We supply cell-culture laboratories with sterile, throwaway ware.
They want a 25 ml serological pipette with a reservoir for 15 ml more, so that one draw takes up 40 ml.

1. Volume and price: 5 million a year. Each is used once and thrown away, so cost matters more than looks.
2. Capacity: 25 ml at the zero line and 40 ml at a marked filling limit, both within 2%. Allow at least 1 ml of overshoot above the limit.
3. Scale: the liquid must be visible. Lines every 0.2 ml over at least the upper 20 ml of the 25, and every 0.5 ml in the extra 15 ml. No two lines closer than 1.4 mm, centre to centre.
4. Size: at most 380 mm long and 18 g. The lowest 220 mm must pass a 17 mm opening.
5. Controller: the standard mouth end is 8.0 mm across, within 0.15 mm. It goes 12 mm into a silicone nose that narrows from 9.3 to 4.3 mm over 22 mm. Pushing it in takes up to 20 N.
6. Loads: 30 kPa of suction against a blocked tip, and 2 N sideways at the tip while the controller holds it. Full and held still, it must not drip for 10 seconds.
7. Cleanliness: air may reach the controller, spray may not. The liquid may touch only one plastic, and no adhesive or ink. Tips are dipped up to 30 mm.
8. Environment: water, culture media and brief ethanol wipes; storage from -40 to 60 °C. Radiation sterilises it in its wrapper; it is never steamed.
9. Maker: a clean-room plastics moulder. Tools for long ware have no side slides, and there is no printer for round ware.

## Design

**What a full pipette has to carry**

The 40 ml line will stand about 314 mm above the tip, so the water column pulls with 0.314 m × 9.81 kN/m³ = 3.1 kPa. The controller's 30 kPa is ten times that, but still small for a plastic tube: 0.03 MPa × 7.4 mm / 0.95 mm is 0.2 MPa in the barrel wall. Suction therefore asks for airtightness more than strength.

The hard case is the sideways push. The controller grips only the end of the mouthpiece, so 2 N at the tip works on a lever of about 337 mm. That gives 670 N·mm in an 8 mm tube.

**A barrel between two limits**

Two needs bracket the barrel's bore. Lines 1.4 mm apart at 0.2 ml allow 200/1.4 = 143 mm² of area, or 13.5 mm of bore. In the other direction a slimmer bore makes a longer pipette. With the upper part laid out below, a mean bore under about 11.3 mm passes the 380 mm limit.

I take 11.4 mm at the foot and 12.9 mm at the top, 249 mm up. The lines are then 1.95 mm apart at the foot and 1.54 mm at the zero line. The taper lets a core come out of the wide end.

The outside runs from 13.1 to 14.8 mm, which leaves walls of 0.85 to 0.95 mm. A 1.2 mm wall would add about π × 14.25 × 0.3 × 211 = 2,800 mm³, or 3 g, and take the 16 g pipette to 19 g.

Below the barrel, a cone leads to a 2.75 mm outlet, 5.5 mm long. The smaller the opening, the more firmly surface tension keeps air from slipping in past the water.

**Where to divide the body**

Above the barrel the bore flares to 17.5 mm, where 0.5 ml takes 2.1 mm. The body cannot be one injection moulding: a core that wide leaves neither through the outlet nor through the mouthpiece.

One way to divide it is at the shoulder, with a long body and a small cap that carries the mouthpiece. That joint would stay dry. But the core would be 321.5 mm long instead of 278 mm. For the same section and side pressure it would bend (321.5/278)⁴ = 1.8 times as far, in a tool that has to keep a 0.85 mm wall even.

I divide the body just above the flare instead, 276 mm up. The shaft has outlet, cone, barrel and flare. The reservoir is an inverted cup with the mouthpiece. The price is a seam that the liquid touches.

**A wetted seam without adhesive**

Adhesive is ruled out here, so the rims are welded ultrasonically, polystyrene to polystyrene. The outer land is 0.82 mm wide. A ridge on the shaft, 0.5 mm wide and 0.3 mm high, melts to fuse it.

A tongue 2 mm high stands between weld and bore. It tapers from 18.6 to 18.3 mm, so it leads the reservoir on and centres it. With 0.1 mm of play a side it leaves about 12 mm³ for 4.6 mm³ of melt. A 3 mm lug in the socket enters a 3.2 mm notch in the tongue and keeps the two parts of the scale in line, within about 0.7 degrees.

**The mouthpiece and its filter**

The mouthpiece is 8.0 mm at its end, 8.5 mm at its root and 22 mm long. A 2.5 mm radius spreads the bending into the 1.5 mm shoulder.

A bought cotton fibre plug, 6.3 × 14 mm, passes air and catches spray. Its seat is 5.4 to 5.7 mm across, so the plug holds by its own squeeze. A rib with a 4.8 mm opening stops it from being blown down into the reservoir. The mouth opens to 6.7 mm to let the plug start.

**Lines without a printer**

The lines are moulded 0.08 mm deep with round bottoms, and ink is wiped into them. They need no register with the bore after moulding, and the scale can cross the seam.

Each line's height is worked out from the bore's volume, because the taper makes the spacing uneven. Whole millilitres on the barrel run across the whole front, which helps the eye to stay level. Six dots mark the 40 ml limit. The lowest line is at 2 ml, 43 mm up, clear of the dipped tip.

**Polystyrene, and moulds that open one way**

Both mouldings are clear medical polystyrene. It is cheap and stiff, bears radiation and suits this storage range. Polypropylene is hazy. Polycarbonate would stand steam, which nobody needs here, at a higher price.

At 5 million a year both are injection moulded, in tools that open along the axis:

- **Shaft:** the bore never narrows on its way to the rim. The core is also located at the outlet. The parting line and gates are at the top of the flare, so the melt runs from thick wall to thin.
- **Reservoir:** the bore narrows upward from 17.5 to 16.7 mm, so the core leaves by the rim. A pin forms the plug's seat from above and meets the core at the top of the rib, which is then no undercut. No parting line crosses the mouthpiece.
- **Lines:** the core is drawn first. The barrel shrinks about 0.03 mm a side and has to flex inward the other 0.05 mm, about 0.7% of its radius.

**Order of assembly**

Stand the shaft in a nest, rim up. Lower the reservoir onto the tongue, turn it until the lug drops in, and weld. Test for leaks with air. Wipe ink into the lines. Push the plug down to the rib. Check sample volumes by weighing water, then wrap and sterilise.

**Check against the brief**

1. **Price:** not costed. There are two mouldings and one bought plug; the piece price, and the number of cavities for 5 million a year, have to be worked out.
2. **Capacity:** the lines are placed for 25 and 40 ml. The 2% is to be tested; it allows about 1% on the bore, or 0.12 mm. Overshoot is met, with 1.8 ml below the plug.
3. **Scale:** met. 0.2 ml lines cover 23 ml, 0.5 ml lines the extra 15 ml, and the closest pair is 1.54 mm apart.
4. **Size:** met, at 345 mm and about 16 g. The barrel is 14.8 mm across at 249 mm.
5. **Controller:** the 8.0 mm end is met, and so is the 12 mm of insertion, with a mouthpiece of 22 mm. The 20 N push is met: treated as a strip, the shoulder sees 6 × (20 × 4.1/2)/(π × 8.5)/1.5² = 4 MPa, under a tenth of the material's 45 MPa.
6. **Loads:**
   - Wall strength under suction is met. The seam's tightness and the 10 seconds without a drip are to be tested.
   - For the side push, the mouthpiece sees 674 N·mm/42 mm³ = 16 MPa beside the grip. I estimate 25 MPa at the root corner, against about 45 MPa for the material. To be tested.
7. **Cleanliness:** one wetted plastic and no wetted adhesive or ink, met. Spray capture is to be tested.
8. **Environment:** the material suits it, and softens only near 90 °C. The ink's hold under ethanol is to be tested.
9. **Maker:** no slides and no printer, met. Release of the lines is to be tested.

The weak spots are these:

- The mouthpiece root breaks first, at an estimated 3.6 N.
- Tongue and socket are both 2 mm long, so a slightly long tongue could hold the weld open. The tongue must be shortened and its notch cut lower, by more than the moulding tolerance.
- The melt runs some 270 mm, mostly through a wall of about 0.9 mm. That is 300 wall thicknesses, about the limit for polystyrene, so a filling analysis must settle wall and gates before tools are cut.
- Only squeeze holds the plug against upward suction, at most 0.03 MPa × 24 mm² = 0.7 N. Its grip has to be measured, and the seat narrowed if it is less.
- The scale has no numerals, so users would have to count the long lines. Figures, moulded as shallow as the lines, must be added before release.

design.py (build123d, millimetres) builds the pieces and their assembly, and ends with product, the parts list, where each made piece names the folder of its shop programs. Its other words: bodies: what moves as one, the first standing still; joins: how the copies of a body hold; order: each copy with the way it comes from, and how far; stands: false if it is held, hung or bolted down; carries: the load of its use; yearly: how many are made in a year; spec: the ratings, loads, sizes and flows of such a product.

FILE: design.py
"""Serological pipette, 25 ml with a 15 ml reservoir: two welded polystyrene mouldings and a fibre plug."""
from math import asin, atan2, degrees, pi, radians, sin, tan

from build123d import *


# Heights above the tip
LENGTH = 345
OUTLET_TOP = 5.5
CONE_TOP = 37.5
BARREL_TOP = 249
FLARE_BORE_TOP = 271.5
FLARE_TOP = 274.5
SEAM = 276
COLLAR_TOP = 279
SHOULDER = 323
RIB_FOOT, RIB_TOP = 326, 329

# Diameters, outside and inside
TIP_D, OUTLET_TOP_D, OUTLET_BORE = 4, 4.3, 2.75
BARREL_FOOT_D, BARREL_FOOT_BORE = 13.1, 11.4
BARREL_TOP_D, BARREL_TOP_BORE = 14.8, 12.9
COLLAR_D, SEAM_BORE = 20.5, 17.5
SHOULDER_D, SHOULDER_BORE = 19.5, 16.7
MOUTH_D, MOUTH_ROOT_D = 8, 8.5  # standard serological pipette mouth end, for a controller's rubber nose
MOUTH_BORE, SEAT_BORE, RIB_BORE, RIB_FOOT_BORE, ROOT_BORE = 5.7, 5.4, 4.8, 5.2, 5.3

DRAFT = 0.5  # on collar and seam bore; the barrel keeps its 0.2 degrees, and the outlet is parallel
SHOULDER_WALL, CEILING_R, THROAT_R = 1.5, 0.8, 2
ROOT_R = 2.5  # spreads the bending of the whole pipette from the mouthpiece into the shoulder
SHOULDER_R, LIP_R, TIP_R, BLEND_R = 2, 0.3, 0.2, 10
LEAD_IN, LEAD_IN_DEPTH = 0.5, 1.5  # for the plug

# Ultrasonic step joint: a ridge on the shaft's outer land melts, and the two lands fuse flush.
# The tapered tongue leads the reservoir on, centres it, and shuts the flash off from the bore.
TONGUE_ROOT_D, TONGUE_TOP_D, TONGUE_HEIGHT = 18.6, 18.3, 2
TONGUE_PLAY = 0.2  # the flash trap, with room for twice the ridge
RIDGE_WIDTH, RIDGE_HEIGHT = 0.5, 0.3
KEY_WIDTH, KEY_DEPTH, KEY_HEIGHT, KEY_TAPER = 3, 2, 1, 10  # lines up the two halves of the reservoir's scale

PLUG_D, PLUG_LENGTH = 6.3, 14  # before the mouthpiece squeezes it by an eighth

# Scales: volumes in ml; a line is (left end, right end, width), from the axis
LOWEST_ML, NOMINAL_ML, FULL_ML = 2, 25, 40
BARREL_STEPS, RESERVOIR_STEPS = 5, 2  # to the millilitre
BARREL_LONG, BARREL_SHORT = (-8, 8, 0.45), (-8, -2, 0.4)
RESERVOIR_LONG, RESERVOIR_SHORT = (-6, 2.5, 0.45), (-6, -3.2, 0.4)
DOTS, DOT_D = 6, 0.8
TICK_DEPTH = 0.08

LEAN = 45
SUCTION_BAR = 0.3  # a controller's pump against a blocked tip; the full column of water takes 0.031
SIDE_PUSH = 2  # newtons at the tip, twice what resting it on a vessel's wall takes
NOSE_TOUCH, NOSE_DEPTH = 6, 12  # how far into a standard nose the mouthpiece touches and seats

# Corners of the walls, upward: (diameter, height, radius of the corner)
STEP = SEAM + TONGUE_HEIGHT
CEILING = SHOULDER - SHOULDER_WALL
SEAM_D = COLLAR_D - 2 * (COLLAR_TOP - SEAM) * tan(radians(DRAFT))
FLARE_BORE = SEAM_BORE - 2 * (STEP - FLARE_BORE_TOP) * tan(radians(DRAFT))
SHAFT_OUTSIDE = [(TIP_D, 0, TIP_R), (OUTLET_TOP_D, OUTLET_TOP, BLEND_R), (BARREL_FOOT_D, CONE_TOP, BLEND_R),
                 (BARREL_TOP_D, BARREL_TOP, BLEND_R), (COLLAR_D, FLARE_TOP, 0), (SEAM_D, SEAM, 0)]
TONGUE = [(TONGUE_ROOT_D, SEAM, 0), (TONGUE_TOP_D, STEP, 0)]
SHAFT_BORE = [(OUTLET_BORE, 0, 0), (OUTLET_BORE, OUTLET_TOP, BLEND_R), (BARREL_FOOT_BORE, CONE_TOP, BLEND_R),
              (BARREL_TOP_BORE, BARREL_TOP, BLEND_R), (FLARE_BORE, FLARE_BORE_TOP, BLEND_R), (SEAM_BORE, STEP, 0)]
CUP_OUTSIDE = [(SEAM_D, SEAM, 0), (COLLAR_D, COLLAR_TOP, 0), (SHOULDER_D, SHOULDER, SHOULDER_R),
               (MOUTH_ROOT_D, SHOULDER, ROOT_R), (MOUTH_D, LENGTH, LIP_R)]
SOCKET = [(d + TONGUE_PLAY, z, 0) for d, z, _ in TONGUE]
CUP_BORE = [(SEAM_BORE, SEAM, 0), (SEAM_BORE, STEP, 0), (SHOULDER_BORE, CEILING, CEILING_R),
            (ROOT_BORE, CEILING, THROAT_R), (RIB_FOOT_BORE, RIB_FOOT, 0), (RIB_BORE, RIB_TOP, 0)]
PLUG_BORE = [(SEAT_BORE, RIB_TOP, 0), (MOUTH_BORE, LENGTH - LEAD_IN_DEPTH, 0), (MOUTH_BORE + 2 * LEAD_IN, LENGTH, 0)]


def level(ml):
    """Height at which the bore, a stack of cones, holds so many millilitres."""
    corners, left = SHAFT_BORE + [(SHOULDER_BORE, CEILING, 0)], 1000 * ml
    for (d0, z0, _), (d1, z1, _) in zip(corners, corners[1:]):
        holds = pi / 12 * (z1 - z0) * (d0**2 + d0 * d1 + d1**2)
        if left <= holds:
            d = (d0**3 + (d1**3 - d0**3) * left / holds) ** (1 / 3)
            return z0 + 12 * left / (pi * (d0**2 + d0 * d + d**2))
        left -= holds


def on_wall(wall, z):
    """Place in a wall's half section at a height, with x square to the wall and y = 0 at its foot."""
    for (d0, z0, _), (d1, z1, _) in zip(wall, wall[1:]):
        if z0 <= z < z1:
            radius = (d0 + (d1 - d0) * (z - z0) / (z1 - z0)) / 2
            return Pos(radius, z - wall[0][1]) * Rot(0, 0, degrees(atan2((d0 - d1) / 2, z1 - z0)))


def round_body(corners, base=0):
    """The solid inside a wall, with z = 0 at the height base."""
    points = [(d / 2, z - base) for d, z, _ in corners]
    with BuildPart() as body:
        with BuildSketch(Plane.XZ) as half:
            Polygon((0, points[0][1]), *points, (0, points[-1][1]), align=None)
            for point, (_, _, radius) in zip(points, corners):
                if radius:
                    fillet(half.vertices().sort_by_distance(point)[0], radius)
        revolve(axis=Axis.Z)
    return body.part


def ticks(wall, heights, line):
    """Shallow round marks across the front of a wall, at those of the heights that fall on it."""
    left, right, width = line
    root = width**2 / (8 * TICK_DEPTH) + TICK_DEPTH / 2  # radius of the mark's bottom
    places = [on_wall(wall, z) for z in heights if wall[0][1] < z < wall[-1][1]]
    with BuildPart() as cut:
        with BuildSketch(Plane.XZ):
            with Locations([place * Pos(root - TICK_DEPTH, 0) for place in places]):
                Circle(root)
        revolve(axis=Axis.Z)
        with Locations((left, 0, 0)):
            Box(right - left, COLLAR_D, LENGTH, align=(Align.MIN, Align.MAX, Align.MIN), mode=Mode.INTERSECT)
    return cut.part


def graduation(wall, marks, steps, long, short):
    """Long lines at whole millilitres and short ones between; marks count in steps from the tip."""
    return [ticks(wall, [level(n / steps) for n in marks if n % steps == 0], long),
            ticks(wall, [level(n / steps) for n in marks if n % steps], short)]


BARREL_MARKS = range(LOWEST_ML * BARREL_STEPS, NOMINAL_ML * BARREL_STEPS + 1)
RESERVOIR_MARKS = range(NOMINAL_ML * RESERVOIR_STEPS + 1, FULL_ML * RESERVOIR_STEPS)
BARREL_SCALE = (BARREL_MARKS, BARREL_STEPS, BARREL_LONG, BARREL_SHORT)
RESERVOIR_SCALE = (RESERVOIR_MARKS, RESERVOIR_STEPS, RESERVOIR_LONG, RESERVOIR_SHORT)


def limit_dots():
    """The row of dots on the reservoir that marks the filling limit."""
    radius, height, _ = on_wall(CUP_OUTSIDE, level(FULL_ML)).position
    first, last = (degrees(asin(x / radius)) for x in RESERVOIR_LONG[:2])
    with BuildPart() as dots:
        with Locations((0, 0, height)):
            with PolarLocations(radius, DOTS, first - 90, last - first, endpoint=True):
                Cone(DOT_D / 2 - TICK_DEPTH, DOT_D / 2 + TICK_DEPTH, 2 * TICK_DEPTH, rotation=(0, 90, 0))
    return dots.part


def key(width, base=0):
    """A tapered tooth under the step, at the back: a lug in the socket, and its notch in the tongue."""
    with BuildPart() as tooth:
        with BuildSketch(Plane.XY.offset(STEP - base)):
            with Locations((0, SEAM_BORE / 2)):
                Rectangle(width, KEY_DEPTH)
        extrude(amount=-KEY_HEIGHT, taper=KEY_TAPER)
    return tooth.part


def make_shaft():
    """Outlet, tip cone, barrel and flare; the origin is the tip."""
    with BuildPart() as shaft:
        add(round_body(SHAFT_OUTSIDE + TONGUE))
        add(round_body(SHAFT_BORE), mode=Mode.SUBTRACT)
        add(key(KEY_WIDTH + TONGUE_PLAY), mode=Mode.SUBTRACT)
        with BuildSketch(Plane.XZ):  # melt ridge
            with Locations(((TONGUE_ROOT_D + TONGUE_PLAY + SEAM_D) / 4, SEAM)):
                Polygon((-RIDGE_WIDTH / 2, 0), (RIDGE_WIDTH / 2, 0), (0, RIDGE_HEIGHT), align=None)
        revolve(axis=Axis.Z)
        add(graduation(SHAFT_OUTSIDE, *BARREL_SCALE), mode=Mode.SUBTRACT)
        add(graduation(SHAFT_OUTSIDE, *RESERVOIR_SCALE), mode=Mode.SUBTRACT)
    return shaft.part


def make_reservoir():
    """Inverted cup with the mouthpiece and the rib that stops the plug; the origin is at its rim."""
    with BuildPart() as reservoir:
        add(round_body(CUP_OUTSIDE, SEAM))
        add(round_body(SOCKET, SEAM), mode=Mode.SUBTRACT)
        add(key(KEY_WIDTH, SEAM))
        add(round_body(CUP_BORE + PLUG_BORE, SEAM), mode=Mode.SUBTRACT)
        add(graduation(CUP_OUTSIDE, *RESERVOIR_SCALE), mode=Mode.SUBTRACT)
        add(limit_dots(), mode=Mode.SUBTRACT)
    return reservoir.part


def make_filter_plug():
    """A porous fibre cylinder that passes air and catches aerosol."""
    with BuildPart() as plug:
        with BuildSketch():
            Circle(PLUG_D / 2)
        extrude(amount=PLUG_LENGTH)
    return plug.part


POSE = Pos(0, 0, (TIP_D / 2 - TIP_R) * sin(radians(LEAN))) * Rot(0, LEAN, 0)
UP = list(Plane(POSE).z_dir)


def on_axis(height):
    return list((POSE * Pos(0, 0, height)).position)


# Fingers hold it by the reservoir; the controller's tapered rubber nose grips the mouthpiece
HELD = {"grip": "Reservoir-1", "at": on_axis((SEAM + SHOULDER) / 2), "source": "worked"}
IN_NOSE = {"mate": "nose", "by": ["friction of the rubber nose"], **HELD}

if __name__ == "__main__":
    assembly = Compound(children=[
        POSE * make_shaft(),  # Shaft-1
        POSE * Pos(0, 0, SEAM) * make_reservoir(),  # Reservoir-1
        POSE * Pos(0, 0, RIB_TOP) * make_filter_plug(),  # Filter plug-1
    ])

product = {
    "name": "Serological pipette, 25 ml with reservoir",
    "yearly": 5_000_000,
    "pieces": {
        "Shaft": {"folder": "shaft", "material": "PS medical", "finish": "clear"},
        "Reservoir": {"folder": "reservoir", "material": "PS medical", "finish": "clear"},
        "Filter plug": {"bought": f"pipette filter plug, cotton fibre rod {PLUG_D} x {PLUG_LENGTH}",
                        "material": "felt", "finish": "white felt", "grams": 0.1},
    },
    "bodies": {"pipette": ["Shaft-1", "Reservoir-1", "Filter plug-1"]},
    "joins": [["Reservoir-1", "Shaft-1", "weld"],  # ultrasonic; the ridge is drawn unmelted, in the land it fuses with
              ["Filter plug-1", "Reservoir-1", "press"]],  # held by its own squeeze, and stopped by the rib
    "order": [
        {"put": ["Shaft-1"]},
        {"put": ["Reservoir-1"], "from": UP, "travel": 10},  # lug into the tongue's notch
        {"put": ["Filter plug-1"], "from": UP, "travel": 20},
    ],
    "stands": False,
    "carries": [{"on": ["Shaft-1"], "newtons": FULL_ML / 100}],  # the full column of water
    "spec": {
        "grams": 16,
        "mates": [["Reservoir-1", "serological pipette"]],
        "wetted": ["Shaft-1", "Reservoir-1"],
        "meets": ["water"],
        "range_c": [-40, 60],
        "bar": SUCTION_BAR,
        # The liquid's way up to the filling limit, and the air's on through the porous plug, which is drawn solid
        "flows": [{"of": "water", "bar": SUCTION_BAR, "in": on_axis(1), "out": on_axis(level(FULL_ML)), "bore": OUTLET_BORE},
                  {"of": "air", "bar": SUCTION_BAR, "in": on_axis(level(FULL_ML)), "out": on_axis(LENGTH - 1)}],
        "loads": [{"on": "Reservoir-1", "newtons": 20, "way": [-v for v in UP], "at": on_axis(LENGTH)},  # pushed into the nose
                  {"on": "Shaft-1", "newtons": SIDE_PUSH, "way": [0, 1, 0], "at": on_axis(0)}],  # tip against a wall
        "acts": [
            {"act": "lift", "mate": "bench", "from": 0, "to": 100, **HELD, "by": ["weight"],
             "curve": [[0, 0], [1, 0.15], [100, 0.15]]},
            {"act": "push into the controller", "from": 0, "to": NOSE_DEPTH, **IN_NOSE,
             "curve": [[0, 0], [NOSE_TOUCH, 0], [9, 3], [NOSE_DEPTH, 12]]},
            {"act": "turn the scale to the eye", "from": 0, "to": 180, **IN_NOSE,
             "curve": [[0, 0], [5, 50], [15, 40], [180, 40]]},
            # Here the hand holds the controller, and the pipette hangs by its mouthpiece
            {"act": "raise it filled out of the vessel", "mate": "flask", "from": 0, "to": 100, **HELD,
             "by": ["weight of pipette and water"], "curve": [[0, 0.55], [100, 0.55]]},
            {"act": "pull out of the controller", "from": NOSE_DEPTH, "to": 0, **IN_NOSE,
             "curve": [[NOSE_DEPTH, 0], [11.5, 10], [9, 3], [NOSE_TOUCH, 0], [0, 0]]},
        ],
    },
}
